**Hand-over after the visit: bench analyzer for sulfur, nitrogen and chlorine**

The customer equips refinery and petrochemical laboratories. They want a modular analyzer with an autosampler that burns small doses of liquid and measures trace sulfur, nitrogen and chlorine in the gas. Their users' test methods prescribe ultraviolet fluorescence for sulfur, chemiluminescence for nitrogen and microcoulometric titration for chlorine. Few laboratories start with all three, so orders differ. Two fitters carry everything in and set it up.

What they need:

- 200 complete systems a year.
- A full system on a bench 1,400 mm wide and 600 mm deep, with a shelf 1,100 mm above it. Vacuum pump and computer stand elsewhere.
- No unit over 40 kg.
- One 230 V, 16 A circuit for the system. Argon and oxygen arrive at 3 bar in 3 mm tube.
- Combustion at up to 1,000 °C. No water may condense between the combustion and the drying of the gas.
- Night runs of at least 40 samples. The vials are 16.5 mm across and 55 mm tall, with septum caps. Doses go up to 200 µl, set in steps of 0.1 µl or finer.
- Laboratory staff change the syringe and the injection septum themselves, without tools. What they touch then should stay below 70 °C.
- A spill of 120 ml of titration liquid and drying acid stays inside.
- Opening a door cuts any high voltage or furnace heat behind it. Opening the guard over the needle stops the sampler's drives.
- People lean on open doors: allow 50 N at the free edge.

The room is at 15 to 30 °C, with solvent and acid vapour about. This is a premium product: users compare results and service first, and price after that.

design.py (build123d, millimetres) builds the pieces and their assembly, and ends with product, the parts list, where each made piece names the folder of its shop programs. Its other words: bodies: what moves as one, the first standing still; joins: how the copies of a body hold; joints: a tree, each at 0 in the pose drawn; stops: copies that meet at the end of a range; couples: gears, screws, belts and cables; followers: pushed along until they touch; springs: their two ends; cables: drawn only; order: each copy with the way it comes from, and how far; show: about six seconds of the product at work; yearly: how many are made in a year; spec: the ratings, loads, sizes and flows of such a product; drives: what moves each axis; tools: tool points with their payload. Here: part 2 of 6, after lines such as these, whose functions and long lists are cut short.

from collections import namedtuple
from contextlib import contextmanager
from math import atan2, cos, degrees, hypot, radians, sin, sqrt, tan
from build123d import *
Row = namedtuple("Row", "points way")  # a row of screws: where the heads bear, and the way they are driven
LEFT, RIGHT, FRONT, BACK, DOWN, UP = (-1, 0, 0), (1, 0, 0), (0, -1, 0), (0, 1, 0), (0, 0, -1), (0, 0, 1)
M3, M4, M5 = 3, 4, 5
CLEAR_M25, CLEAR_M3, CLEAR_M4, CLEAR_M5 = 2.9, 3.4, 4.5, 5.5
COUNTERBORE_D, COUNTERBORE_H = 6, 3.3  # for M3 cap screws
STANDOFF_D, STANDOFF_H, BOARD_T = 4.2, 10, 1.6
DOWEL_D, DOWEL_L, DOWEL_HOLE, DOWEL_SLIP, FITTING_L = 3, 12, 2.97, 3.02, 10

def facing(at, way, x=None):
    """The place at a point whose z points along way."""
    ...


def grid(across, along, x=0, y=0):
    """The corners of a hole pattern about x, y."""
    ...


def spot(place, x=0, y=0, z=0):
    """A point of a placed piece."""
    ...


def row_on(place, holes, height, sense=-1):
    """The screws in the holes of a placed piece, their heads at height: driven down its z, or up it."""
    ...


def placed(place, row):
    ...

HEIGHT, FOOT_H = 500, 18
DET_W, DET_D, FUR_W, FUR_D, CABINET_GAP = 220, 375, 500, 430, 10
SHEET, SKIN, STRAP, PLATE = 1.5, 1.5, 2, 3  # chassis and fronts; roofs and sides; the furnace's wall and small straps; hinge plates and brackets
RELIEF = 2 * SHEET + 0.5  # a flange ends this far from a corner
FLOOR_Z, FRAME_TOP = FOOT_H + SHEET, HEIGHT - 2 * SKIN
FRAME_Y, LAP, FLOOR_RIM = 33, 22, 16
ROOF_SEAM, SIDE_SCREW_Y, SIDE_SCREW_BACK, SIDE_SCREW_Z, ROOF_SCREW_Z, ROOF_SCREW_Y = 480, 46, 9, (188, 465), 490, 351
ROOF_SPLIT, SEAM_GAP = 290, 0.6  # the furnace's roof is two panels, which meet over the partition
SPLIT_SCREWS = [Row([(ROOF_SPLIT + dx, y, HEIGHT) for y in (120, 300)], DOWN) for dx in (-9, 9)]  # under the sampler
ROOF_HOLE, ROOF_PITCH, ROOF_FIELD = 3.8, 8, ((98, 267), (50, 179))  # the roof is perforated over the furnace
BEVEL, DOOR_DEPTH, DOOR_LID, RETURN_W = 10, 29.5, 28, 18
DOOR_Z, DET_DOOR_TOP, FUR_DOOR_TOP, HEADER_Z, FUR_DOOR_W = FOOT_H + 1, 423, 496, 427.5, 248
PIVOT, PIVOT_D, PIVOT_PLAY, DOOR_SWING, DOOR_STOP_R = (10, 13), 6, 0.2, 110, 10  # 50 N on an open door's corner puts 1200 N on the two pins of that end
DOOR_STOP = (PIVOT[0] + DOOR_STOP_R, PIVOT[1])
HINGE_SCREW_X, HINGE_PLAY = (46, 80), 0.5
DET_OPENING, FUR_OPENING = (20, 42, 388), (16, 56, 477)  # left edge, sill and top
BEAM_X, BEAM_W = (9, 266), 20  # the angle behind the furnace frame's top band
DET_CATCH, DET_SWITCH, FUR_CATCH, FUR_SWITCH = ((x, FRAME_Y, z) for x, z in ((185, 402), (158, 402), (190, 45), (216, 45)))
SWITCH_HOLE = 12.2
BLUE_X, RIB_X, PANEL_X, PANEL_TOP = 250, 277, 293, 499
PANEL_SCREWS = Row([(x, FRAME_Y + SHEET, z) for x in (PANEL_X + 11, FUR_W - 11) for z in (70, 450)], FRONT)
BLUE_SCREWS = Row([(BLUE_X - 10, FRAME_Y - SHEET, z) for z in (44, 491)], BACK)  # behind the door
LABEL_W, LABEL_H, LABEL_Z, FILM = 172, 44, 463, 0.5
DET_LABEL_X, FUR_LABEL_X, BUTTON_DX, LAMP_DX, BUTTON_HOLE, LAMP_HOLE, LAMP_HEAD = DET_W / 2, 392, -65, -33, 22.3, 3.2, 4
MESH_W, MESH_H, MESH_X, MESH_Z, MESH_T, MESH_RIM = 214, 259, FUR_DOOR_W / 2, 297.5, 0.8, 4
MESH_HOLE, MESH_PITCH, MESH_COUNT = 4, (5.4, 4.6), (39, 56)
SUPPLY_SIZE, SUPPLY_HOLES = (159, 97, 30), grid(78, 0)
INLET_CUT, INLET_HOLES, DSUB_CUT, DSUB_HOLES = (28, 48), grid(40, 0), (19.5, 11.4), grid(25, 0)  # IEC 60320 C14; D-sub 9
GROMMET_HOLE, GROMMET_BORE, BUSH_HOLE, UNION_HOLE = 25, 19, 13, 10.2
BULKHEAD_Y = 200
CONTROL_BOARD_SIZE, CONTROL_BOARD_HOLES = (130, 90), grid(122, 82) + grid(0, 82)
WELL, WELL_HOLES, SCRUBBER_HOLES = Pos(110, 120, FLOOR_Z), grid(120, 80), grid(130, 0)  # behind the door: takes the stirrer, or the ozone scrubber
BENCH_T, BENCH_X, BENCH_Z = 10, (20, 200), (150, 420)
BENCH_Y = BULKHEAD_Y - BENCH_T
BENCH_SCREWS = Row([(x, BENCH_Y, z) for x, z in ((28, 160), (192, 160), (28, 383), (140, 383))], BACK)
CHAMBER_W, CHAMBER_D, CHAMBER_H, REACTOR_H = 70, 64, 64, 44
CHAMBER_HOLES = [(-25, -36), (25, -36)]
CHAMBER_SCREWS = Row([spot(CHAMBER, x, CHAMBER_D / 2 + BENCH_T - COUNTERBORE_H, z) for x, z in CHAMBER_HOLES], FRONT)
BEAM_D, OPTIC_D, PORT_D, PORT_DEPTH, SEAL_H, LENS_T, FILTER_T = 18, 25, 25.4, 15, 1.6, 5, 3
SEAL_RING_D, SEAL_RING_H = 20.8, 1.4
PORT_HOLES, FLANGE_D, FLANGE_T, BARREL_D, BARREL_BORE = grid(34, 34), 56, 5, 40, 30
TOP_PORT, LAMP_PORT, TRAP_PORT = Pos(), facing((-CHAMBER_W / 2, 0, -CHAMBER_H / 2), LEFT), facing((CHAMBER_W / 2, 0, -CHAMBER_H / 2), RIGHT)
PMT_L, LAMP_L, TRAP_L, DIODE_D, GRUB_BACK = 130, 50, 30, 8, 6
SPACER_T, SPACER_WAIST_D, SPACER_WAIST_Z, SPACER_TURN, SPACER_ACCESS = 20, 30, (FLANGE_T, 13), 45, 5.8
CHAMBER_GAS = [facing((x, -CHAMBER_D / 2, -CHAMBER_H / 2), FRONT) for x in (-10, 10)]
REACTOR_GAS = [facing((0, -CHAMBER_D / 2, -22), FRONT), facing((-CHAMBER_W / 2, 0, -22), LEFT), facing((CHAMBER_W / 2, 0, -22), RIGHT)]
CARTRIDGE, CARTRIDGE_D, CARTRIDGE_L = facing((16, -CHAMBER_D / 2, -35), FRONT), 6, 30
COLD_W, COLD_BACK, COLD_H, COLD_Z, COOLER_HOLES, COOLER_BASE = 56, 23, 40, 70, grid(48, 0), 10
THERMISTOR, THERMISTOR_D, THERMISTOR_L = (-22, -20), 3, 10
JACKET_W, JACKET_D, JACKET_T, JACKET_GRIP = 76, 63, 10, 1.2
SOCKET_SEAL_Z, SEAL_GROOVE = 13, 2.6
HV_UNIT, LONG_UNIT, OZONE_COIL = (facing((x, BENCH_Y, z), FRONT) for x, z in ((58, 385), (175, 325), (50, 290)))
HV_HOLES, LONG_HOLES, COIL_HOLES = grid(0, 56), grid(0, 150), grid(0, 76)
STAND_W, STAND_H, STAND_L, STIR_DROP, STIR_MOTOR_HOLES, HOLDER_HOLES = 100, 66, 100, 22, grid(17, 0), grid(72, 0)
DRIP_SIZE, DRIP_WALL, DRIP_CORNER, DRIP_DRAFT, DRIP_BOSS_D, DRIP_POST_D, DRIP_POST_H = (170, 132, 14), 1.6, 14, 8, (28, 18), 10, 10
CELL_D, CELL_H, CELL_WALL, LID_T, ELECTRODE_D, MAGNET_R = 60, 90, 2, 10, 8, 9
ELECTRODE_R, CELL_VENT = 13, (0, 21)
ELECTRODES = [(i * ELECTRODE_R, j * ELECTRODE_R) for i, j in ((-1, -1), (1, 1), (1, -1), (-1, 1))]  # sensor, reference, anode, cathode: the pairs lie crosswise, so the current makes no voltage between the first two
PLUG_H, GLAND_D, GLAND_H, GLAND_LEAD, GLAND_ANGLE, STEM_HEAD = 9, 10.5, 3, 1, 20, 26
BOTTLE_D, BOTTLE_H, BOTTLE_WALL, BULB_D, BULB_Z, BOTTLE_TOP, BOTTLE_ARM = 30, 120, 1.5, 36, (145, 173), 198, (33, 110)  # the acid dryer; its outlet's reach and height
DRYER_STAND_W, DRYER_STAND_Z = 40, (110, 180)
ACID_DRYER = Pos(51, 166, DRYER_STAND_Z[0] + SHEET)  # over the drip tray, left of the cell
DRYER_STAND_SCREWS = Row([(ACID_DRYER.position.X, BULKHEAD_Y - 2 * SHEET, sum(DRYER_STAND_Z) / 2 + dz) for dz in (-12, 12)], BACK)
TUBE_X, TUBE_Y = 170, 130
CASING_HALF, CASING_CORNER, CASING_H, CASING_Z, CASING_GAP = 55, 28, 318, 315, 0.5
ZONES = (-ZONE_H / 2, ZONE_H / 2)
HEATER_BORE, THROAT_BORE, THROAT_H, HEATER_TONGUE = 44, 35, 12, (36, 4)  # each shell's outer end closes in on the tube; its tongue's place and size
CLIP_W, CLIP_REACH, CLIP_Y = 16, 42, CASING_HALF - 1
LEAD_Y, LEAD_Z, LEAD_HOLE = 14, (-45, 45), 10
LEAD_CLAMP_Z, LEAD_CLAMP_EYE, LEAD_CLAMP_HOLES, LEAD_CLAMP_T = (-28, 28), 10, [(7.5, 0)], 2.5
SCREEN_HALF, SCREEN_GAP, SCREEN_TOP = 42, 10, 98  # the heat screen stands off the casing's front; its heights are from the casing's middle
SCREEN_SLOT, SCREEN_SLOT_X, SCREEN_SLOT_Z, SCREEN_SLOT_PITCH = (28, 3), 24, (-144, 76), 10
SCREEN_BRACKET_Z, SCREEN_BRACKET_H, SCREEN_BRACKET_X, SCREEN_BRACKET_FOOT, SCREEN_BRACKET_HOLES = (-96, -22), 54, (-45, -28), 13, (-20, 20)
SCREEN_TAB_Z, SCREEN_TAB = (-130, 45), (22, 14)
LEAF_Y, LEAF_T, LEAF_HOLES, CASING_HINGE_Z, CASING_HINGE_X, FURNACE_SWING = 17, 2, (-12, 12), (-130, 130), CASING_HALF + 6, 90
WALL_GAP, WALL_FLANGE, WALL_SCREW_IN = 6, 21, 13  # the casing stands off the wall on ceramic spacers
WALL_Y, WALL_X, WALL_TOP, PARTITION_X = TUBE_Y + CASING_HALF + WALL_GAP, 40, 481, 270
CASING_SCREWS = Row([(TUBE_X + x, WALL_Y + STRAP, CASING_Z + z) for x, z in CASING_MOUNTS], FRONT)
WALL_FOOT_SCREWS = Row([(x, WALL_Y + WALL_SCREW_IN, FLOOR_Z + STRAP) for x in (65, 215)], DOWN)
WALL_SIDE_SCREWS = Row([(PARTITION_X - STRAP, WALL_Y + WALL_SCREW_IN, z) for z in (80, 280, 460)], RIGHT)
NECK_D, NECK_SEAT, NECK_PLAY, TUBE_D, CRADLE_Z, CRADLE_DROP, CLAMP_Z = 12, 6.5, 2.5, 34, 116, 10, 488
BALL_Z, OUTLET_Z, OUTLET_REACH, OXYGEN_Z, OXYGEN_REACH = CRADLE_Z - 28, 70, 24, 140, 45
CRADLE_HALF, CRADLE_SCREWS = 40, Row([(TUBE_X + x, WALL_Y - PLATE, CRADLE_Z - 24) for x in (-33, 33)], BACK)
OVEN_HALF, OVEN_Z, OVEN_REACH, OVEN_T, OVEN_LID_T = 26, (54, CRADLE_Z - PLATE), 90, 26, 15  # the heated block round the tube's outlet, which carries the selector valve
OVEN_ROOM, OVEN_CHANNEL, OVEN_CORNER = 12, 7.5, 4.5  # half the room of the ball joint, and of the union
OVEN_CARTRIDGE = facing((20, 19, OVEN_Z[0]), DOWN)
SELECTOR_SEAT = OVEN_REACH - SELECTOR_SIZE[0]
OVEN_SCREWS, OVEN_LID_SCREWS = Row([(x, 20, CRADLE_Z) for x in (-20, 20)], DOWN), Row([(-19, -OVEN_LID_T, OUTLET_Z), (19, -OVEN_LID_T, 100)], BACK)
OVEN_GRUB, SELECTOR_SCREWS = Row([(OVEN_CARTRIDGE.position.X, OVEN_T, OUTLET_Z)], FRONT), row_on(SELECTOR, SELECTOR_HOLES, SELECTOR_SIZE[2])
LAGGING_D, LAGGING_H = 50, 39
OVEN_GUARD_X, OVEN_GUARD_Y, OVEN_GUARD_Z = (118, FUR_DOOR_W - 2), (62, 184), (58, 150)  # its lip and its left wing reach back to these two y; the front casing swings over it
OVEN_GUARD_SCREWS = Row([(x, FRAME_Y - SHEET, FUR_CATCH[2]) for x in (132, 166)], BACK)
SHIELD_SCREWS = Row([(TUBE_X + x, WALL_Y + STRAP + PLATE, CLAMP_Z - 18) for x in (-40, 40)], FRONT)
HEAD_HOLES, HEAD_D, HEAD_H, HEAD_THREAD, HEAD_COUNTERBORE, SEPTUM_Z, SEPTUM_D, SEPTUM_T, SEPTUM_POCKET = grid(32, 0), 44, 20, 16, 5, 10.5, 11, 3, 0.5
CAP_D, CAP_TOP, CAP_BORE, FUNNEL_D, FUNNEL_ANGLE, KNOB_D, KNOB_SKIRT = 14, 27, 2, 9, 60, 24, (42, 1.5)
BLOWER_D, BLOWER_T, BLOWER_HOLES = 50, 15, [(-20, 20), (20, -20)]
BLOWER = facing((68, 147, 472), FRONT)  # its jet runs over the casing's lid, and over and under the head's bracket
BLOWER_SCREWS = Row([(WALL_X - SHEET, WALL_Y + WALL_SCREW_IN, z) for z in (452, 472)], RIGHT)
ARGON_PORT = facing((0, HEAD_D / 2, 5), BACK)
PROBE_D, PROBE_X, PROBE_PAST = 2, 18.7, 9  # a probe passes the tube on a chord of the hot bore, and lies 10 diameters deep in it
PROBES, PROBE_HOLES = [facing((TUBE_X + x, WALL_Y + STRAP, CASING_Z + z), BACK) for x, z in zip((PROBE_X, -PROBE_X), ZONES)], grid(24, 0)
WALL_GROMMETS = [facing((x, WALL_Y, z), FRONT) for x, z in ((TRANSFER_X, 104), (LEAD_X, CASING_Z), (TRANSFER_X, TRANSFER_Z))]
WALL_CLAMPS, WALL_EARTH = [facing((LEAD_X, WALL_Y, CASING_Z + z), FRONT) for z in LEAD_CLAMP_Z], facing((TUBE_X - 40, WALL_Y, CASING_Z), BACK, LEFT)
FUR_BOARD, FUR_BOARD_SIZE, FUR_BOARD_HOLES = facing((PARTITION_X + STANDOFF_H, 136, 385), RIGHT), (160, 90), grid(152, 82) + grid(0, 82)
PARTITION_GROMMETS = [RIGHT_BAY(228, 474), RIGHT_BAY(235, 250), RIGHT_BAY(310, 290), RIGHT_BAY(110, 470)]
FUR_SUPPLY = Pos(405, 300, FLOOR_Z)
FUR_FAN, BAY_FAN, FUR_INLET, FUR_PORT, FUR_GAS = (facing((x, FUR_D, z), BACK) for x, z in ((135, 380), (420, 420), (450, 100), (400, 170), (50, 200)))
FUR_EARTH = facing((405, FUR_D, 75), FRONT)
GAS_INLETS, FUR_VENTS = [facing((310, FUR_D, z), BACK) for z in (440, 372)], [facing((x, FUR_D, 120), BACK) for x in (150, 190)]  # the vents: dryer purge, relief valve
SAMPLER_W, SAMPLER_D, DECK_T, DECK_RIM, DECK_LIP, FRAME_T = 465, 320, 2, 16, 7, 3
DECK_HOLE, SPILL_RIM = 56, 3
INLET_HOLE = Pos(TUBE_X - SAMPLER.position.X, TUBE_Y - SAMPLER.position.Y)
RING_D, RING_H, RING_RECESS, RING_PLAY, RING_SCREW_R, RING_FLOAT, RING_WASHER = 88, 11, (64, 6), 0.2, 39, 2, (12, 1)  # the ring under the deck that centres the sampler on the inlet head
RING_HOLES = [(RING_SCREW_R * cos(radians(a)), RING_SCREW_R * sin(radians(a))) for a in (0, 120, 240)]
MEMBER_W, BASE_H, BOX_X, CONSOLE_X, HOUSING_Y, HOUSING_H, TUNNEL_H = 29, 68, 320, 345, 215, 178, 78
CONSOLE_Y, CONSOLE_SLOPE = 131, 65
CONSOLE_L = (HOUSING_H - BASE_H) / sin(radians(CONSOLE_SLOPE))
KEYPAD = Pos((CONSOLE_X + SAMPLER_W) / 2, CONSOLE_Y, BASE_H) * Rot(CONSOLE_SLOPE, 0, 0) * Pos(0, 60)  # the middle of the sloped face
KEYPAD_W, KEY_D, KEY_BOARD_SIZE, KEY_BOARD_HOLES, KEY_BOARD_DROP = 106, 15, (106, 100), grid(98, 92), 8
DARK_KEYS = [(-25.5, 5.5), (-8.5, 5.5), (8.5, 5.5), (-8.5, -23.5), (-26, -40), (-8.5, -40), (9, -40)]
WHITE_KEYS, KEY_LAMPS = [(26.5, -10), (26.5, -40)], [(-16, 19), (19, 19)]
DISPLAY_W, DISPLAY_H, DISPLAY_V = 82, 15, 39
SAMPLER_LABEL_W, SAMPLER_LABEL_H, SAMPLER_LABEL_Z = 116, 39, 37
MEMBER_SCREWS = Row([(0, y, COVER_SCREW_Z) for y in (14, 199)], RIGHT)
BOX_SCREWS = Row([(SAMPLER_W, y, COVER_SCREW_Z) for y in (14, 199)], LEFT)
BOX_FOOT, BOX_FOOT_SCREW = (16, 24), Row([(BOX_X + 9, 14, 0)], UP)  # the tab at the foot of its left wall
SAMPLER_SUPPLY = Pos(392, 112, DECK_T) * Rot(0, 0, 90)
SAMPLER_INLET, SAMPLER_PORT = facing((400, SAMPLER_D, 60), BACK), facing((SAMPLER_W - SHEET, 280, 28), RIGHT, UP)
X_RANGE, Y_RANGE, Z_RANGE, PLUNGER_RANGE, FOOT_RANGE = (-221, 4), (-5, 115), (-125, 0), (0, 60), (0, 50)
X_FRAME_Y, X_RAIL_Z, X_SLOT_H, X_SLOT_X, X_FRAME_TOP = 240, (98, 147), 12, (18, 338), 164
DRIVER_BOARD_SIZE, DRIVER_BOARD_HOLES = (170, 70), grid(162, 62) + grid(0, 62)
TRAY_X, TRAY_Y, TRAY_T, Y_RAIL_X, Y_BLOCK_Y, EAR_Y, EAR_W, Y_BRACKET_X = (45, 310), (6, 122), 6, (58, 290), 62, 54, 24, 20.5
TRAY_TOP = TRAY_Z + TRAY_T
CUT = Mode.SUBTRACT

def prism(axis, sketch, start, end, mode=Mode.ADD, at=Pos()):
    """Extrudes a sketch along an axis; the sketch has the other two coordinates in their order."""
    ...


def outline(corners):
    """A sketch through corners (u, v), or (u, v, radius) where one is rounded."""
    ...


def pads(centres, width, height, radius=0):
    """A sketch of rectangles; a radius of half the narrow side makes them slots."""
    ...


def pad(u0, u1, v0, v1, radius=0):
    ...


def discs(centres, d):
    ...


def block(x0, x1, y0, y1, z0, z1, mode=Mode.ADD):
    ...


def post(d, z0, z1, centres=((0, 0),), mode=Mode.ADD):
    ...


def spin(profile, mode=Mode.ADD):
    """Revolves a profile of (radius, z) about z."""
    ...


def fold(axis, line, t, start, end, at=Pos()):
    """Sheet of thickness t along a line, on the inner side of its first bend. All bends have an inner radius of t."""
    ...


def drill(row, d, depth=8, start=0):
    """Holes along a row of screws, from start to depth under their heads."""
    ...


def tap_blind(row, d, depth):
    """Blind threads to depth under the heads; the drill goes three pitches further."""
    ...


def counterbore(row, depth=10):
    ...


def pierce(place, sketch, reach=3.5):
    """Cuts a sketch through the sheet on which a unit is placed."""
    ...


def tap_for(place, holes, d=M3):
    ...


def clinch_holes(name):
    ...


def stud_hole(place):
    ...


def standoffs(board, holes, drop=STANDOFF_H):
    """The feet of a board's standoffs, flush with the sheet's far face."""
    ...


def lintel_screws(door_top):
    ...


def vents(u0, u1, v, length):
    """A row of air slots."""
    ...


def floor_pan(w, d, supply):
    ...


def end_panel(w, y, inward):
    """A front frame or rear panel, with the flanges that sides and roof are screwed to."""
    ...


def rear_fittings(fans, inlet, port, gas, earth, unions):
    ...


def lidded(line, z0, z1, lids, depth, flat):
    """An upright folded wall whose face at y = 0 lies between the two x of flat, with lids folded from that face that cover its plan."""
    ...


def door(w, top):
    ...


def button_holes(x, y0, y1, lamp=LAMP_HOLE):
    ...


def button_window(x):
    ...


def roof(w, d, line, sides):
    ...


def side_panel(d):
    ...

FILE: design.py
def make_lintel_plate():
    """The upper pins' plate; z = 0 is the door's top. Its slots set the door's play."""
    top = HINGE_PLAY + PLATE
    with BuildPart() as plate:
        fold("x", [(FRAME_Y, -19), (FRAME_Y, top), (20, top)], PLATE, 38, 88)
        prism("z", outline([(3, 6, 4), (70, 6, 4), (88, 20), (88, 26), (20, 26), (3, 20, 4)]), HINGE_PLAY, top)
        prism("y", pads([(x, z) for x, _, z in lintel_screws(0).points], CLEAR_M3, CLEAR_M3 + 2, CLEAR_M3), FRAME_Y - PLATE, FRAME_Y, CUT)
        post(PIVOT_D, 0, top, [PIVOT, DOOR_STOP], CUT)
    return plate.part


PIN_D, PIN_SEAT = PIVOT_D - 0.1, PIVOT_D - 0.02
PIVOT_PROFILE = [(0, 0.8), (4.5, 0.8), (4.5, 0), (PIN_SEAT / 2, 0), (PIN_SEAT / 2, -PLATE), (PIN_D / 2, -PLATE - 0.3), (PIN_D / 2, -7.5), (PIN_D / 2 - 0.5, -8), (0, -8)]


def make_pivot_pin():  # its head is welded all round to the plate
    with BuildPart() as pin:
        spin(PIVOT_PROFILE)
    return pin.part


def make_furnace_floor():
    with BuildPart() as floor:
        floor_pan(FUR_W, FUR_D, FUR_SUPPLY)
        clinch_holes("Furnace floor")
        for row in ((306, 480, 222, 48), (306, 460, 58, 30), (306, 480, 370, 32), (54, 250, 270, 80)):
            prism("z", vents(*row), FOOT_H, FLOOR_Z, CUT)
    return floor.part


def make_furnace_frame():
    left, sill, top = FUR_OPENING
    with BuildPart() as frame:
        end_panel(FUR_W, FRAME_Y, 1)
        prism("y", pad(left, FUR_DOOR_W - 1, sill, top, 6), FRAME_Y, FRAME_Y + SHEET, CUT)
        button_window(FUR_LABEL_X)
        drill(PANEL_SCREWS, CLEAR_M3)
        drill(lintel_screws(FUR_DOOR_TOP), CLEAR_M3)
        clinch_holes("Furnace frame")
        drill(Row([FUR_SWITCH], BACK), SWITCH_HOLE)
    return frame.part


def make_lintel_beam():  # spot-welded behind the frame's narrow top band, it takes the 12 N m of the door's stop
    y, low, nut = FRAME_Y + SHEET, FUR_OPENING[2], BLUE_SCREWS.points[1][0]
    with BuildPart() as beam:
        fold("x", [(y, low), (y, FRAME_TOP), (y + BEAM_W, FRAME_TOP)], STRAP, *BEAM_X)
        block(nut - 7, nut + 7, y, y + 5, low, FRAME_TOP, CUT)  # room for the blue strip's nut
        clinch_holes("Lintel beam")
    return beam.part


def make_furnace_back():
    with BuildPart() as back:
        for x in (SKIN, FUR_W - SKIN - SHEET):  # ears for the roof's third screws
            prism("x", outline([(FUR_D - LAP, 452), (FUR_D - LAP, FRAME_TOP), (ROOF_SCREW_Y - 8, FRAME_TOP, 3), (ROOF_SCREW_Y - 8, ROOF_SEAM - 2, 3)]), x, x + SHEET)
        end_panel(FUR_W, FUR_D, -1)
        rear_fittings([(FUR_FAN, 120), (BAY_FAN, 120)], FUR_INLET, FUR_PORT, FUR_GAS, FUR_EARTH, GAS_INLETS + FUR_VENTS)
        clinch_holes("Furnace back")
    return back.part


def make_partition():
    y0, y1, top = FRAME_Y + SHEET, FUR_D - SHEET, HEIGHT - SKIN
    with BuildPart() as wall:
        fold("y", [(PARTITION_X + LAP, FLOOR_Z), (PARTITION_X, FLOOR_Z), (PARTITION_X, top), (2 * ROOF_SPLIT - PARTITION_X, top)], SHEET, y0 + RELIEF, y1 - RELIEF)
        fold("z", [(PARTITION_X + LAP, y0), (PARTITION_X, y0), (PARTITION_X, y1), (PARTITION_X + LAP, y1)], SHEET, FOOT_H + FLOOR_RIM + 2, top - RELIEF - 2)
        drill(standoffs(FUR_BOARD, FUR_BOARD_HOLES), STANDOFF_D)
        clinch_holes("Partition")
        for place in PARTITION_GROMMETS:
            pierce(place, discs([(0, 0)], GROMMET_HOLE))
    return wall.part


def make_furnace_roof():
    with BuildPart() as cover:
        roof(FUR_W, FUR_D, [(0, ROOF_SEAM), (0, HEIGHT), (ROOF_SPLIT - SEAM_GAP / 2, HEIGHT)], [-1])
        post(HEAD_D + 4, HEIGHT - SKIN, HEIGHT, [(TUBE_X, TUBE_Y)], CUT)
        columns, rows = (range(*span, ROOF_PITCH) for span in ROOF_FIELD)
        post(ROOF_HOLE, HEIGHT - SKIN, HEIGHT, [(x, y) for x in columns for y in rows if hypot(x - TUBE_X, y - TUBE_Y) > HEAD_D / 2 + ROOF_PITCH], CUT)
        drill(SPLIT_SCREWS[0], CLEAR_M3)
    return cover.part


def make_bay_roof():
    with BuildPart() as cover:
        roof(FUR_W, FUR_D, [(ROOF_SPLIT + SEAM_GAP / 2, HEIGHT), (FUR_W, HEIGHT), (FUR_W, ROOF_SEAM)], [1])
        drill(SPLIT_SCREWS[1], CLEAR_M3)
    return cover.part


def make_furnace_side():
    return side_panel(FUR_D)


def make_furnace_door():
    with BuildPart() as leaf:
        door(FUR_DOOR_W, FUR_DOOR_TOP)
        prism("y", pads([(MESH_X, MESH_Z)], MESH_W, MESH_H, 5), 0, SHEET, CUT)
    return leaf.part


def mesh_holes():
    (across, up), (columns, rows) = MESH_PITCH, MESH_COUNT
    return [((i - (columns - 0.5) / 2 + j % 2 / 2) * across, (j - (rows - 1) / 2) * up) for j in range(rows) for i in range(columns)]


def make_mesh():
    with BuildPart() as mesh:
        rim = pads([(0, 0)], MESH_W + 2 * MESH_RIM, MESH_H + 6 * MESH_RIM).wire()
        extrude(Face(rim, [Wire.make_circle(MESH_HOLE / 2, Plane((x, y, 0))) for x, y in mesh_holes()]), amount=MESH_T, clean=False)
    return mesh.part


def make_blue_strip():
    with BuildPart() as strip:
        fold("z", [(BLUE_X, FRAME_Y), (RIB_X + SHEET, FRAME_Y), (RIB_X + SHEET, SHEET), (PANEL_X - 0.5, SHEET)], SHEET, DOOR_Z, HEIGHT)
        prism("y", pads([(x + 3, z) for x, _, z in BLUE_SCREWS.points], 20, 14, 2), FRAME_Y - SHEET, FRAME_Y)
        drill(BLUE_SCREWS, CLEAR_M3, 4)
    return strip.part


def make_front_panel():
    line = [(PANEL_X + RETURN_W, FRAME_Y), (PANEL_X, FRAME_Y), (PANEL_X, 0), (FUR_W - BEVEL, 0), (FUR_W, BEVEL), (FUR_W, FRAME_Y), (FUR_W - RETURN_W, FRAME_Y)]
    with BuildPart() as panel:
        lidded(line, DOOR_Z, PANEL_TOP, (PANEL_TOP,), FRAME_Y - 0.3, (PANEL_X + SHEET, FUR_W - BEVEL))
        button_holes(FUR_LABEL_X, 0, SHEET)
        clinch_holes("Front panel")
    return panel.part


# Furnace
def clip_screws():
    return [Row([(side * (CASING_HALF + SHEET), CASING_HALF - LEAF_Y, z) for z in ZONES], (-side, 0, 0)) for side in (-1, 1)]


def leaf_screws(side, heights):
    """The screws of hinges and catch in the side of a casing."""
    return Row([(side * (CASING_HALF + LEAF_T), CASING_HALF - LEAF_Y, z + dz) for z in heights for dz in LEAF_HOLES], (-side, 0, 0))


LEAD_BUSHES = [facing((-CASING_HALF, CASING_HALF - LEAD_Y, z), LEFT) for z in LEAD_Z]
LEAD_CLAMPS = [facing((-CASING_HALF, CASING_HALF - LEAD_Y, z), LEFT) for z in LEAD_CLAMP_Z]
CASING_EARTH = facing((SHEET - CASING_HALF, CASING_HALF - LEAD_Y, 0), LEFT, FRONT)
SCREEN_TAB_SCREWS = Row([(CASING_HALF + SHEET, CASING_HALF - LEAF_Y, z) for z in SCREEN_TAB_Z], LEFT)
SCREEN_KNEE = Pos(SCREEN_BRACKET_X[0], CASING_CORNER - CASING_HALF - SCREEN_BRACKET_X[0] - SHEET * sqrt(2)) * Rot(0, 0, 135)  # where a bracket meets the casing's bevel; x runs along it


def screen_screws(heights):
    """The screws of the brackets at these heights: in the casing's bevel, and in the screen."""
    levels = [z + dz for z in heights for dz in SCREEN_BRACKET_HOLES]
    return placed(SCREEN_KNEE, Row([(SCREEN_BRACKET_FOOT - 5, 0, z) for z in levels], FRONT)), Row([(SCREEN_BRACKET_X[1] - 6, -SCREEN_GAP - SHEET, z) for z in levels], BACK)


def make_casing():
    """Half the furnace's jacket; y = 0 is its outer flat, and the tube lies at y = CASING_HALF."""
    half, flat, split, top = CASING_HALF, CASING_HALF - CASING_CORNER, CASING_HALF - CASING_GAP, CASING_H / 2
    line = [(-half, split), (-half, CASING_CORNER), (-flat, 0), (flat, 0), (half, CASING_CORNER), (half, split)]
    with BuildPart() as casing:
        lidded(line, -top, top, (-top, top), split, (-flat, flat))
        post(HEATER_BORE, -top, top, [(0, half)], CUT)
        prism("y", discs([*zip((-PROBE_X, PROBE_X), ZONES)], PROBE_D + 1), 0, SHEET, CUT)
        stud_hole(CASING_EARTH)
        prism("x", pads([(CLIP_Y, z) for z in ZONES], 2 * RELIEF, CLIP_W + 0.6), -half, half, CUT)  # notches for the heaters' clips
        for place in LEAD_BUSHES:
            pierce(place, discs([(0, 0)], LEAD_HOLE))
        clinch_holes("Casing")
    return casing.part


def make_heat_screen():
    """Air rises between it and the casing. Its left column of slots leaves room for the two brackets."""
    side, (low, high), (length, width) = CASING_HALF + SHEET, SCREEN_SLOT_Z, SCREEN_SLOT
    levels = range(low, high + 1, SCREEN_SLOT_PITCH)
    free = [z for z in levels if all(abs(z - at) > SCREEN_BRACKET_H / 2 + width for at in SCREEN_BRACKET_Z)]
    with BuildPart() as screen:
        fold("z", [(-SCREEN_HALF, -SCREEN_GAP), (SCREEN_HALF, -SCREEN_GAP), (side, side - SCREEN_HALF - SCREEN_GAP), (side, CASING_CORNER)], SHEET, -CASING_H / 2, SCREEN_TOP)
        prism("x", pads([(y - 4, z) for _, y, z in SCREEN_TAB_SCREWS.points], *SCREEN_TAB, 2), CASING_HALF, side)
        prism("y", pads([(-SCREEN_SLOT_X, z) for z in free] + [(SCREEN_SLOT_X, z) for z in levels], length, width, width / 2), -SCREEN_GAP, SHEET - SCREEN_GAP, CUT)
        drill(SCREEN_TAB_SCREWS, CLEAR_M3)
        clinch_holes("Heat screen")
    return screen.part


def make_screen_bracket():
    (left, right), face = SCREEN_BRACKET_X, -SCREEN_GAP - SHEET
    knee, toe = (tuple(spot(SCREEN_KNEE, x))[:2] for x in (0, SCREEN_BRACKET_FOOT))
    with BuildPart() as bracket:
        fold("z", [(right, face), (left, face), knee, toe], SHEET, -SCREEN_BRACKET_H / 2, SCREEN_BRACKET_H / 2)
        for row in screen_screws([0]):
            drill(row, CLEAR_M3, 3)
    return bracket.part


def make_heater_clip():  # its finger lies in a rebate of a heater's split face and keeps the shell in its casing
    x = CASING_HALF + SHEET
    with BuildPart() as clip:
        fold("z", [(x, CASING_HALF - LEAF_Y - 6), (x, CLIP_Y), (CLIP_REACH, CLIP_Y)], SHEET, -CLIP_W / 2, CLIP_W / 2)
        drill(Row([(x, CASING_HALF - LEAF_Y, 0)], LEFT), CLEAR_M3)
    return clip.part


def make_furnace_wall():
    corner = 2 * STRAP + 0.5
    with BuildPart() as wall:
        fold("x", [(WALL_Y, WALL_TOP), (WALL_Y, FLOOR_Z), (WALL_Y + WALL_FLANGE, FLOOR_Z)], STRAP, WALL_X + corner, PARTITION_X - corner)
        fold("z", [(WALL_X, WALL_Y + WALL_FLANGE), (WALL_X, WALL_Y), (PARTITION_X, WALL_Y), (PARTITION_X, WALL_Y + WALL_FLANGE)], STRAP, FLOOR_Z + corner + 2, WALL_TOP)
        for row in (WALL_FOOT_SCREWS, WALL_SIDE_SCREWS, CASING_SCREWS):
            drill(row, CLEAR_M3)
        clinch_holes("Furnace wall")
        for place in PROBES:
            pierce(place, discs([(0, 0)], PROBE_D + 1))
        pierce(WALL_EARTH, discs([(0, 0)], M4))
        for place in WALL_GROMMETS:
            pierce(place, discs([(0, 0)], GROMMET_HOLE))
    return wall.part


def make_tube_bracket():  # let down in its slots, with the outlet's oven, it draws the tube's neck out of the inlet head
    slot, back, holes = NECK_D / 2 + 0.2, WALL_Y - TUBE_Y, [(x - TUBE_X, z - CRADLE_Z + CRADLE_DROP / 2) for x, _, z in CRADLE_SCREWS.points]
    with BuildPart() as bracket:
        fold("x", [(back, -30), (back, 0), (-LAGGING_D / 2, 0)], PLATE, -CRADLE_HALF, CRADLE_HALF)
        prism("z", pad(-slot, slot, -40, slot, slot), -PLATE, 0, CUT)
        prism("y", pads(holes, CLEAR_M3, CLEAR_M3 + CRADLE_DROP, CLEAR_M3), back - PLATE, back, CUT)
        post(CLEAR_M3, -PLATE, 0, [point[:2] for point in OVEN_SCREWS.points], CUT)
    return bracket.part


def oven_half(reach, depth):
    """Half the block from its split to y = depth, with the rooms of the tube's stem, the ball joint, the elbow and the union."""
    (low, top), arm, side = OVEN_Z, 2 * OUTLET_Z - OVEN_Z[0], 1 if depth > 0 else -1
    prism("y", outline([(-OVEN_HALF, top), (-OVEN_HALF, low, 3), (reach, low), (reach, arm), (OVEN_HALF, arm, 6.5), (OVEN_HALF, top)]), *sorted((0, depth)))
    prism("y", pad(-OVEN_ROOM, OVEN_ROOM, OUTLET_Z - OVEN_CHANNEL, top + 10, OVEN_CORNER), *sorted((0, side * OVEN_ROOM)), CUT)
    prism("y", pad(0, reach, OUTLET_Z - OVEN_CHANNEL, OUTLET_Z + OVEN_CHANNEL), *sorted((0, side * OVEN_CHANNEL)), CUT)


def make_outlet_oven():  # one cartridge keeps the wet gas at 130 C from the tube's stem to the selector valve
    with BuildPart() as oven:
        oven_half(OVEN_REACH, OVEN_T)
        block(SELECTOR_SEAT, OVEN_REACH, 0, OVEN_ROOM, *OVEN_Z, CUT)
        drill(row_on(OVEN_CARTRIDGE, [(0, 0)], 0), CARTRIDGE_D + 0.1, CARTRIDGE_L + 3)
        drill(OVEN_GRUB, M3, OVEN_T - OVEN_CARTRIDGE.position.Y)
        tap_blind(OVEN_SCREWS, M3, 9)
        tap_blind(OVEN_LID_SCREWS, M3, 21)
        tap_blind(SELECTOR_SCREWS, M3, 31)
    return oven.part


def make_oven_lid():
    with BuildPart() as lid:
        oven_half(SELECTOR_SEAT - 1, -OVEN_LID_T)
        drill(OVEN_LID_SCREWS, CLEAR_M3, OVEN_LID_T)
    return lid.part


def make_oven_guard():
    """Screwed over the foot of the door's opening, it keeps hands off the outlet's oven and the heated lines while they cool. The gaps over and under its left wing have still to be closed."""
    (x0, x1), (lip, deep), (low, top), face = OVEN_GUARD_X, OVEN_GUARD_Y, OVEN_GUARD_Z, FRAME_Y - SHEET
    with BuildPart() as guard:
        fold("x", [(lip, top), (face, top), (face, low - 4)], SHEET, x0 + RELIEF, x1)
        fold("z", [(x0, deep), (x0, face), (x1, face)], SHEET, low, top - RELIEF)
        prism("y", pad(124, 174, 38, low + 2, 3), face, FRAME_Y)
        block(x0 - 1, x0 + RELIEF, 115, deep + 1, 128, top, CUT)  # room for the oxygen arm and its union
        drill(OVEN_GUARD_SCREWS, CLEAR_M3)
    return guard.part


def make_blower_bracket():
    x, y, z = BLOWER.position
    with BuildPart() as bracket:
        fold("z", [(x + 26, y), (WALL_X - SHEET, y), (WALL_X - SHEET, WALL_Y + WALL_FLANGE)], SHEET, z - 28, z + BLOWER_D / 2 + 0.5)
        drill(BLOWER_SCREWS, CLEAR_M3)
        clinch_holes("Blower bracket")
    return bracket.part


def make_head_bracket():  # carries the inlet head, shields it from the furnace's lid and is its cooling fin in the blower's jet
    back = WALL_Y + STRAP + PLATE
    with BuildPart() as bracket:
        fold("x", [(back, CLAMP_Z - 26), (back, CLAMP_Z), (TUBE_Y - 30, CLAMP_Z)], PLATE, TUBE_X - 50, TUBE_X + 50)
        post(NECK_D + 0.5, CLAMP_Z - PLATE, CLAMP_Z, [(TUBE_X, TUBE_Y)], CUT)
        drill(SHIELD_SCREWS, CLEAR_M3)
        clinch_holes("Head bracket")
    return bracket.part

HEAD_OUTSIDE = [(HEAD_D / 2, 0), (HEAD_D / 2, HEAD_H - 1), (HEAD_D / 2 - 1, HEAD_H)]  # its top is the pilot of the sampler
HEAD_FLOOR = SEPTUM_Z + SEPTUM_POCKET
HEAD_SOCKET = [(HEAD_THREAD / 2, HEAD_H), (HEAD_THREAD / 2, HEAD_FLOOR + 2), (HEAD_THREAD / 2 + 0.2, HEAD_FLOOR + 2), (HEAD_THREAD / 2 + 0.2, HEAD_FLOOR)]
HEAD_POCKET = [(SEPTUM_D / 2 + 0.1, HEAD_FLOOR), (SEPTUM_D / 2 + 0.1, SEPTUM_Z)]  # centres the septum
HEAD_INSIDE = [(2, SEPTUM_Z), (2, NECK_SEAT), (NECK_D / 2 + 0.15, NECK_SEAT), (NECK_D / 2 + 0.15, 2.5), (7.65, 2.5), (7.65, 0)]


def make_inlet_head():
    with BuildPart() as head:
        spin(HEAD_OUTSIDE + HEAD_SOCKET + HEAD_POCKET + HEAD_INSIDE)
        post(CLEAR_M3, 0, HEAD_H, HEAD_HOLES, CUT)
        post(COUNTERBORE_D, HEAD_H - HEAD_COUNTERBORE, HEAD_H, HEAD_HOLES, CUT)
        drill(row_on(ARGON_PORT, [(0, 0)], 0), M5, FITTING_L + 1)
        drill(row_on(ARGON_PORT, [(0, 0)], 0), 4.2, FITTING_L + 2.5)
        drill(row_on(ARGON_PORT, [(0, 0)], 0), 2, HEAD_D / 2)
    return head.part


CAP_SEAT, CAP_UNDER, FUNNEL_H = SEPTUM_Z + SEPTUM_T - 0.5, HEAD_H + 1, (FUNNEL_D - CAP_BORE) / 2 / tan(radians(FUNNEL_ANGLE / 2))
CAP_END = HEAD_FLOOR + 0.5
CAP_STEM = [(HEAD_THREAD / 2 - 0.8, CAP_END), (HEAD_THREAD / 2, CAP_END + 0.8), (HEAD_THREAD / 2, CAP_UNDER)]
CAP_RECESS = [(SEPTUM_D / 2 + 0.1, CAP_SEAT), (SEPTUM_D / 2 + 0.1, CAP_END + 0.5), (SEPTUM_D / 2 - 0.2, CAP_END + 0.5), (SEPTUM_D / 2 - 0.2, CAP_END)]  # its lip brings the septum out with the cap
CAP_OUTSIDE = [(CAP_D / 2, CAP_UNDER), (CAP_D / 2, CAP_TOP - 0.3), (CAP_D / 2 - 0.3, CAP_TOP)]
CAP_INSIDE = [(FUNNEL_D / 2, CAP_TOP), (CAP_BORE / 2, CAP_TOP - FUNNEL_H), (CAP_BORE / 2, CAP_SEAT), *CAP_RECESS]
KNOB_BORE, KNOB_TOP = CAP_D + 0.1, CAP_TOP - 0.3
KNOB_OUTSIDE = [(KNOB_SKIRT[0] / 2, CAP_UNDER), (KNOB_SKIRT[0] / 2, CAP_UNDER + KNOB_SKIRT[1]), (KNOB_D / 2, CAP_UNDER + KNOB_SKIRT[1]), (KNOB_D / 2, KNOB_TOP - 0.4), (KNOB_D / 2 - 0.4, KNOB_TOP)]


def make_septum_cap():  # its funnel leads the needle to the septum; its neck is knurled for the knob
    with BuildPart() as cap:
        spin(CAP_STEM + CAP_OUTSIDE + CAP_INSIDE)
        block(SEPTUM_D / 2 - 1, HEAD_THREAD / 2 + 1, -3, 3, CAP_END - 1, CAP_SEAT + 0.8, CUT)  # a fingernail gets behind the septum here
    return cap.part


def make_cap_knob():  # the fingers turn it through the sampler's deck; its skirt keeps them off the warm head
    with BuildPart() as knob:
        spin(KNOB_OUTSIDE + [(KNOB_BORE / 2, KNOB_TOP), (KNOB_BORE / 2, CAP_UNDER)])
    return knob.part


# Optics of the sulfur and nitrogen detectors
def optical_port(place, depth):
    mouth = row_on(place, [(0, 0)], 0)
    drill(mouth, PORT_D, PORT_DEPTH)
    drill(mouth, BEAM_D, depth)
    tap_blind(row_on(place, PORT_HOLES, 0), M3, 7)


def chamber_block(height, gas_ports):
    block(-CHAMBER_W / 2, CHAMBER_W / 2, -CHAMBER_D / 2, CHAMBER_D / 2, -height, 0)
    tap_blind(Row([(x, CHAMBER_D / 2, z) for x, z in CHAMBER_HOLES], FRONT), M3, 7)
    for place in gas_ports:
        drill(row_on(place, [(0, 0)], 0), M5, FITTING_L + 1.5)
        drill(row_on(place, [(0, 0)], 0), 4.2, 28)


def make_fluorescence_chamber():
    with BuildPart() as chamber:
        chamber_block(CHAMBER_H, CHAMBER_GAS)
        optical_port(TOP_PORT, CHAMBER_H / 2 - 2)
        optical_port(LAMP_PORT, CHAMBER_W / 2)
        optical_port(TRAP_PORT, CHAMBER_W / 2)
    return chamber.part


def make_reaction_chamber():
    with BuildPart() as chamber:
        chamber_block(REACTOR_H, REACTOR_GAS)
        optical_port(TOP_PORT, 28)
        drill(row_on(CARTRIDGE, [(0, 0)], 0), CARTRIDGE_D + 0.1, CARTRIDGE_L + 3)
    return chamber.part


SPIGOT = PORT_DEPTH - 2 * SEAL_H - LENS_T - FILTER_T  # the glasses lie between two O-rings, which share their tolerances


def make_seal_ring():
    """The inner wall of the lens's gland: it keeps the O-ring out of the bore and the beam, and stops the lens under vacuum."""
    return ring(BEAM_D, SEAL_RING_D, SEAL_RING_H)


def barrel_outside(length):
    spigot, flange, barrel = PORT_D / 2 - 0.1, FLANGE_D / 2, BARREL_D / 2
    return [(spigot - 0.5, -SPIGOT), (spigot, 0.5 - SPIGOT), (spigot, 0), (flange, 0), (flange, FLANGE_T), (barrel, FLANGE_T), (barrel, length - 0.5), (barrel - 0.5, length)]


def barrel_inside(length):
    return [(BARREL_BORE / 2 + 0.5, length), (BARREL_BORE / 2, length - 0.5), (BARREL_BORE / 2, length - 20), (BARREL_BORE / 2 - 0.5, length - 20), (BARREL_BORE / 2 - 0.5, 3), (BEAM_D / 2, 3), (BEAM_D / 2, -SPIGOT)]


TRAP_INSIDE = [(DIODE_D / 2 + 0.05, TRAP_L), (DIODE_D / 2 + 0.05, 18), (BEAM_D / 2, 2), (BEAM_D / 2, -SPIGOT)]


def grub_place(length, bore):
    """Where the set screw of a barrel meets the unit in it."""
    return facing((0, -bore / 2, length - GRUB_BACK), FRONT)


def barrel(length, inside):
    with BuildPart() as housing:
        spin(barrel_outside(length) + inside)
        post(CLEAR_M3, 0, FLANGE_T, PORT_HOLES, CUT)
        drill(Row([(0, -BARREL_D / 2, length - GRUB_BACK)], BACK), M3, BARREL_D / 2)
    return housing.part


def make_multiplier_housing():
    return barrel(PMT_L, barrel_inside(PMT_L))


def make_lamp_housing():
    return barrel(LAMP_L, barrel_inside(LAMP_L))


def make_light_trap():
    return barrel(TRAP_L, TRAP_INSIDE)


SPACER_WAIST = [(FLANGE_D / 2, SPACER_WAIST_Z[0]), (SPACER_WAIST_D / 2, SPACER_WAIST_Z[0]), (SPACER_WAIST_D / 2, SPACER_WAIST_Z[1]), (FLANGE_D / 2, SPACER_WAIST_Z[1])]
SPACER_OUTSIDE = [*barrel_outside(SPACER_T)[:4], *SPACER_WAIST, (FLANGE_D / 2, SPACER_T)]
SPACER_INSIDE = [(PORT_D / 2, SPACER_T), (PORT_D / 2, SPACER_T - 4), (BEAM_D / 2, SPACER_T - 4), (BEAM_D / 2, -SPIGOT)]
SPACER_TOP = Pos(0, 0, SPACER_T) * Rot(0, 0, SPACER_TURN)


def make_thermal_spacer():
    """A spool between the cooled multiplier and the warmed reaction chamber. Each flange has its own screws, so no metal crosses the waist."""
    with BuildPart() as spacer:
        spin(SPACER_OUTSIDE + SPACER_INSIDE)
        post(CLEAR_M3, 0, SPACER_WAIST_Z[0], PORT_HOLES, CUT)
        post(SPACER_ACCESS, SPACER_WAIST_Z[1], SPACER_T, PORT_HOLES, CUT)  # the lower screws go in through these
        drill(row_on(SPACER_TOP, PORT_HOLES, 0), M3, SPACER_T - SPACER_WAIST_Z[1])
    return spacer.part


COOLER = facing((0, -COLD_W / 2, COLD_H / 2), FRONT)


def make_cold_block():
    with BuildPart() as saddle:
        block(-COLD_W / 2, COLD_W / 2, -COLD_W / 2, COLD_BACK, 0, COLD_H)
        post(THERMISTOR_D + 0.2, COLD_H - THERMISTOR_L, COLD_H, [THERMISTOR], CUT)
        post(BARREL_D + 0.1, 0, COLD_H, mode=CUT)
        tap_blind(row_on(COOLER, COOLER_HOLES, 0), M3, 8)
        drill(Row([(COLD_W / 2, 0, COLD_H / 2)], LEFT), M3, COLD_W / 2)
    return saddle.part


def jacket_layer(opening):
    """A layer of the closed-cell foam that keeps room air off the cold housing, so that no dew forms."""
    with BuildPart() as layer:
        prism("z", pads([(0, 0)], JACKET_W, JACKET_D, 4), 0, JACKET_T)
        prism("z", opening, 0, JACKET_T, CUT)
    return layer.part


def make_jacket_foot():
    return jacket_layer(discs([(0, 0)], FLANGE_D - JACKET_GRIP))


def make_jacket_ring():
    return jacket_layer(discs([(0, 0)], BARREL_D - JACKET_GRIP) + discs([THERMISTOR], M4))


def make_jacket_saddle():
    return jacket_layer(pad(-COLD_W / 2, COLD_W / 2, -JACKET_D, COLD_BACK))


def make_optical_bench():
    with BuildPart() as bench:
        prism("y", pad(*BENCH_X, *BENCH_Z, 4), BENCH_Y, BULKHEAD_Y)
        drill(BENCH_SCREWS, CLEAR_M3, BENCH_T)
        counterbore(CHAMBER_SCREWS)
        for place, holes in ((HV_UNIT, HV_HOLES), (LONG_UNIT, LONG_HOLES), (OZONE_COIL, COIL_HOLES)):
            drill(row_on(place, holes, 0), M3, BENCH_T)
    return bench.part


# Titration cell
def drip_body(inset=0, top=DRIP_SIZE[2]):
    """The solid inside the tray's outer face, or inset from it."""
    (width, depth, rim), lean, (foot, crown), boss_h = DRIP_SIZE, tan(radians(DRIP_DRAFT)), DRIP_BOSS_D, DRIP_POST_H - 0.3 - DRIP_WALL
    plan = lambda z, more: Pos(0, 0, z) * pads([(0, 0)], width + 2 * more, depth + 2 * more, DRIP_CORNER + more)
    with BuildPart(mode=Mode.PRIVATE) as body:
        loft([plan(z, (z - rim) * lean - inset).face() for z in (inset, top)])
        fillet(body.edges().group_by(Axis.Z)[0], 4 - inset)
        with Locations(*[(x, y, inset) for x, y in WELL_HOLES]):
            Cone((foot + inset) / 2, (crown + inset) / 2, boss_h, align=(Align.CENTER, Align.CENTER, Align.MIN), mode=CUT)
    return body.part


def make_drip_tray():
    """One seamless skin. The stirrer's posts pass it at the tops of four bosses, over all that cell and acid dryer can spill."""
    with BuildPart() as tray:
        add(drip_body())
        add(drip_body(DRIP_WALL, DRIP_SIZE[2] + 1), mode=CUT)
        post(DRIP_POST_D + 0.5, 0, DRIP_POST_H, WELL_HOLES, CUT)
    return tray.part


def make_dryer_stand():
    """The acid dryer stands in it over the drip tray, and is lifted out to the front without a tool."""
    (x, y, _), (low, high) = ACID_DRYER.position, DRYER_STAND_Z
    front, half = y - DRYER_STAND_W / 2, DRYER_STAND_W / 2
    with BuildPart() as stand:
        fold("x", [(front, high), (BULKHEAD_Y - SHEET, high), (BULKHEAD_Y - SHEET, low), (y - BOTTLE_D / 2 + 3, low)], SHEET, x - half, x + half)
        post(BOTTLE_D + 1, high - SHEET, high, [(x, y)], CUT)
        drill(DRYER_STAND_SCREWS, CLEAR_M3)
    return stand.part


def make_dryer_apron():
    """Behind the dryer's stand and wider than it: what runs off the stand's rear falls on its slope, and from there into the drip tray."""
    x, half, (low, high) = ACID_DRYER.position.X, DRYER_STAND_W / 2 + 3, DRYER_STAND_Z
    with BuildPart() as apron:
        fold("x", [(BULKHEAD_Y, high + 8), (BULKHEAD_Y, low - 6), (BULKHEAD_Y - 22, low - 20)], SHEET, x - half, x + half)
        drill(DRYER_STAND_SCREWS, CLEAR_M3)
    return apron.part


def make_stirrer_stand():
    half, foot, top = STAND_W / 2, -STAND_H, -SHEET
    with BuildPart() as stand:
        fold("y", [(-half - 18, foot), (-half, foot), (-half, top), (half, top), (half, foot), (half + 18, foot)], SHEET, -STAND_L / 2, STAND_L / 2)
        post(CLEAR_M5, -STAND_H, 0, WELL_HOLES, CUT)
        post(CLEAR_M3, -STAND_H, 0, HOLDER_HOLES, CUT)
    return stand.part


def make_stirrer_bracket():
    top, bottom = -SHEET, -STIR_DROP
    with BuildPart() as bracket:
        fold("y", [(-43, top), (-26, top), (-26, bottom), (26, bottom), (26, top), (43, top)], SHEET, -18, 18)
        post(CLEAR_M3, bottom - SHEET, 0, HOLDER_HOLES + STIR_MOTOR_HOLES, CUT)
        post(10.2, bottom - SHEET, 0, mode=CUT)
    return bracket.part


HUB_TOP, HUB_H, STIR_SHAFT = -3, 13, 3
HUB_OUTSIDE = [(6, HUB_TOP - HUB_H), (6, HUB_TOP - 6), (15, HUB_TOP - 6), (15, HUB_TOP)]
HUB_INSIDE = [(STIR_SHAFT / 2 + 0.05, HUB_TOP), (STIR_SHAFT / 2 + 0.05, HUB_TOP - HUB_H)]
HUB_GRUB_Z = HUB_TOP - HUB_H + 3.5


def make_magnet_hub():
    with BuildPart() as hub:
        spin(HUB_OUTSIDE + HUB_INSIDE)
        post(6.1, HUB_TOP - 3, HUB_TOP, grid(2 * MAGNET_R, 0), CUT)
        drill(Row([(0, -6, HUB_GRUB_Z)], BACK), M3, 12)
    return hub.part


HOLDER_OUTSIDE = [(42, 0), (42, 24), (41, 25)]
HOLDER_INSIDE = [(CELL_D / 2 + 1.3, 25), (CELL_D / 2 + 0.3, 24), (CELL_D / 2 + 0.3, 0)]


def make_cell_holder():
    with BuildPart() as holder:
        spin(HOLDER_OUTSIDE + HOLDER_INSIDE)
        tap_blind(Row([(x, y, 0) for x, y in HOLDER_HOLES], UP), M3, 9)
    return holder.part


LID_PLUG, LID_GROOVE, LID_SEAL_Z = CELL_D / 2 - CELL_WALL - 0.1, CELL_D / 2 - CELL_WALL - SEAL_H, -4
LID_GLAND = [(LID_PLUG, LID_SEAL_Z - SEAL_GROOVE / 2), (LID_GROOVE, LID_SEAL_Z - SEAL_GROOVE / 2), (LID_GROOVE, LID_SEAL_Z + SEAL_GROOVE / 2), (LID_PLUG, LID_SEAL_Z + SEAL_GROOVE / 2)]
LID_NOSE, LID_RIM = [(LID_PLUG - 1, -PLUG_H), (LID_PLUG, 1 - PLUG_H)], [(LID_PLUG, 0), (CELL_D / 2 + 2, 0), (CELL_D / 2 + 2, LID_T - 1), (CELL_D / 2 + 1, LID_T)]


def make_cell_lid():
    """An O-ring seals it in the cell, and one in a gland each stem."""
    with BuildPart() as lid:
        spin([(0, -PLUG_H), *LID_NOSE, *LID_GLAND, *LID_RIM, (0, LID_T)])
        post(ELECTRODE_D + 0.1, -PLUG_H, LID_T, [*ELECTRODES, (0, 0)], CUT)
        post(GLAND_D, LID_T - GLAND_H, LID_T, [*ELECTRODES, (0, 0)], CUT)
        with Locations(*[(x, y, LID_T) for x, y in (*ELECTRODES, (0, 0))]):  # the rings' lead-ins
            Cone(GLAND_D / 2, GLAND_D / 2 + GLAND_LEAD * tan(radians(GLAND_ANGLE)), GLAND_LEAD, align=(Align.CENTER, Align.CENTER, Align.MAX), mode=CUT)
        post(M5, LID_T - FITTING_L - 1.5, LID_T, [CELL_VENT], CUT)
        post(4.2, -PLUG_H, LID_T, [CELL_VENT], CUT)
    return lid.part


def board(size, holes):
    with BuildPart() as laminate:
        prism("z", pads([(0, 0)], *size, 2), 0, BOARD_T)
        post(3.2, 0, BOARD_T, holes, CUT)
    return laminate.part


def make_detector_board():
    return board(CONTROL_BOARD_SIZE, CONTROL_BOARD_HOLES)


def make_coulometer_board():
    return board(CONTROL_BOARD_SIZE, CONTROL_BOARD_HOLES)


def make_furnace_board():
    return board(FUR_BOARD_SIZE, FUR_BOARD_HOLES)


def make_driver_board():
    return board(DRIVER_BOARD_SIZE, DRIVER_BOARD_HOLES)


def make_key_board():
    return board(KEY_BOARD_SIZE, KEY_BOARD_HOLES)


# Sampler: deck and covers
def make_deck():
    x0, x1, y0, y1, corner = SHEET, SAMPLER_W - SHEET, 0, SAMPLER_D - SHEET, 2 * DECK_T + 0.5
    with BuildPart() as deck:
        fold("y", [(x0, DECK_RIM), (x0, 0), (x1, 0), (x1, DECK_RIM)], DECK_T, corner, y1 - corner)
        fold("x", [(y1 - 30, 0), (y1, 0), (y1, DECK_RIM)], DECK_T, x0 + corner, x1 - corner)
        fold("x", [(30, DECK_T), (y0, DECK_T), (y0, -DECK_LIP)], DECK_T, MEMBER_W + 3, BOX_X - 2)
        prism("y", pad(MEMBER_W, BOX_X, -2 * DECK_LIP, 3 - DECK_LIP) - pad(MEMBER_W + 3, BOX_X - 2, -DECK_LIP, DECK_LIP, 3), y0, y0 + DECK_T, CUT)
        prism("x", pad(252, 308, DECK_RIM - 2, 52), x1 - DECK_T, x1)
        pierce(SAMPLER_PORT, pads([(0, 0)], *DSUB_CUT, 2))
        pierce(SAMPLER_PORT, discs(DSUB_HOLES, CLEAR_M3))
        pierce(INLET_HOLE, discs([(0, 0)], DECK_HOLE))
        pierce(INLET_HOLE, discs(RING_HOLES, M3 + 2 * RING_FLOAT))
        drill(BOX_FOOT_SCREW, CLEAR_M3, DECK_T)
        clinch_holes("Deck")
        tap_for(SAMPLER_SUPPLY, SUPPLY_HOLES, CLEAR_M3)
    return deck.part


RING_BORE = HEAD_D + RING_PLAY
RING_OUTSIDE = [(RING_D / 2, 0), (RING_D / 2, 0.5 - RING_H), (RING_D / 2 - 0.5, -RING_H)]
RING_INSIDE = [(RING_BORE / 2 + 1, -RING_H), (RING_BORE / 2, 1 - RING_H), (RING_BORE / 2, -RING_RECESS[1]), (RING_RECESS[0] / 2, -RING_RECESS[1]), (RING_RECESS[0] / 2, 0)]


def make_centring_ring():
    """Slips over the inlet head. With the needle lowered into the cap, the deck is shifted on it, 2 each way, and its screws are tightened from above."""
    with BuildPart() as centring:
        spin(RING_OUTSIDE + RING_INSIDE)
        post(M3, -RING_H, 0, RING_HOLES, CUT)
    return centring.part


def make_side_member():
    with BuildPart() as member:
        fold("y", [(0, 0), (0, BASE_H), (MEMBER_W, BASE_H)], SHEET, RELIEF, HOUSING_Y - 0.3)
        fold("z", [(0, 30), (0, 0), (MEMBER_W, 0)], SHEET, 0, BASE_H - RELIEF)
        block(RELIEF, MEMBER_W, 0, RELIEF, BASE_H - SHEET, BASE_H)
        block(RELIEF, MEMBER_W, 0, SHEET, BASE_H - RELIEF, BASE_H - SHEET - 0.2)
        drill(MEMBER_SCREWS, CLEAR_M3)
    return member.part


def make_member_wall():
    """The side member's inner wall; the tray's ear runs under it."""
    with BuildPart() as wall:
        fold("y", [(MEMBER_W, TRAY_TOP + 3), (MEMBER_W, BASE_H - SHEET), (10, BASE_H - SHEET)], SHEET, SHEET + 0.3, HOUSING_Y - 0.3)
        block(MEMBER_W - SHEET, MEMBER_W, SHEET + 0.3, EAR_Y - EAR_W / 2 + Y_RANGE[0] - 3, DECK_T + FRAME_T + 1.5, TRAY_TOP + 4)
    return wall.part


def make_control_box():
    x0, x1, y1 = BOX_X, SAMPLER_W, HOUSING_Y - 0.3
    with BuildPart() as box:
        fold("y", [(x0, DECK_T), (x0, BASE_H), (x1, BASE_H), (x1, 0)], SHEET, RELIEF, y1)
        fold("x", [(0, 0), (0, BASE_H), (30, BASE_H)], SHEET, x0 + RELIEF, x1 - RELIEF)
        block(x0, x1, 0, SHEET, 0, BASE_H - RELIEF)
        block(x0, x0 + SHEET, SHEET + 0.2, RELIEF, DECK_T, BASE_H - RELIEF)
        block(x1 - SHEET, x1, SHEET + 0.2, RELIEF, 0, BASE_H - RELIEF)
        prism("x", pads([(26 + 11 * k, 36) for k in range(9)], 6, 22, 1), x1 - SHEET, x1, CUT)
        prism("z", pad(CONSOLE_X + 6, x1 - 7, 150, 208, 3), BASE_H - SHEET, BASE_H, CUT)
        block(x0, x0 + SHEET, RELIEF - 0.5, BOX_FOOT[1] + SHEET, DECK_T, DECK_T + RELIEF, CUT)
        fold("y", [(x0, DECK_T + 10), (x0, DECK_T), (x0 + BOX_FOOT[0], DECK_T)], SHEET, RELIEF + 1, BOX_FOOT[1])
        drill(BOX_SCREWS, CLEAR_M3)
        clinch_holes("Control box")
    return box.part


def keypad_holes(z0, z1, lamp):
    post(KEY_D + 0.5, z0, z1, DARK_KEYS + WHITE_KEYS, CUT)
    post(lamp, z0, z1, KEY_LAMPS, CUT)
    prism("z", pads([(0, DISPLAY_V)], DISPLAY_W, DISPLAY_H, 1), z0, z1, CUT)


def make_console():
    """Drawn in the plane of its sloped face, about the keypad's middle."""
    half, run = (SAMPLER_W - CONSOLE_X) / 2, 1 / tan(radians(CONSOLE_SLOPE))
    sampler, back, inset = KEYPAD.inverse() * Pos(CONSOLE_X + half), HOUSING_Y - 0.3, RELIEF / sin(radians(CONSOLE_SLOPE))
    slope = lambda z, more=0: (CONSOLE_Y + (z - BASE_H) * run + more, z)
    cheek = outline([slope(BASE_H, inset), (back, BASE_H), (back, HOUSING_H - SHEET - 0.2), slope(HOUSING_H - SHEET - 0.2, inset)])
    with BuildPart() as console:
        fold("x", [slope(BASE_H + 0.7), slope(HOUSING_H), (back, HOUSING_H)], SHEET, RELIEF - half, half - RELIEF, sampler)
        fold("y", [(-half, -8), (-half, 0), (half, 0), (half, -8)], SHEET, -55, CONSOLE_L - 63)
        for x in (-half, half - SHEET):
            prism("x", cheek, x, x + SHEET, at=sampler)
        prism("z", pad(-half, half, slope(HOUSING_H, 2.5)[0], back), HOUSING_H - SHEET, HOUSING_H, at=sampler)
        keypad_holes(-SHEET, 0, LAMP_HOLE)
        post(STANDOFF_D, -SHEET, 0, KEY_BOARD_HOLES, CUT)
    return console.part


def make_keypad_overlay():
    with BuildPart() as overlay:
        prism("z", pads([(0, 0)], KEYPAD_W, KEYPAD_W, 4), 0, FILM)
        keypad_holes(0, FILM, LAMP_HOLE)
    return overlay.part


def make_sampler_label():
    with BuildPart() as label:
        prism("y", pads([((BOX_X + SAMPLER_W) / 2, SAMPLER_LABEL_Z)], SAMPLER_LABEL_W, SAMPLER_LABEL_H, SAMPLER_LABEL_H / 2), -FILM, 0)
    return label.part


SLOT_Z, TUNNEL_X, STRIP_LAP = [z + dz for z in X_RAIL_Z for dz in (-X_SLOT_H / 2, X_SLOT_H / 2)], (MEMBER_W - 2, BOX_X + 15), 12
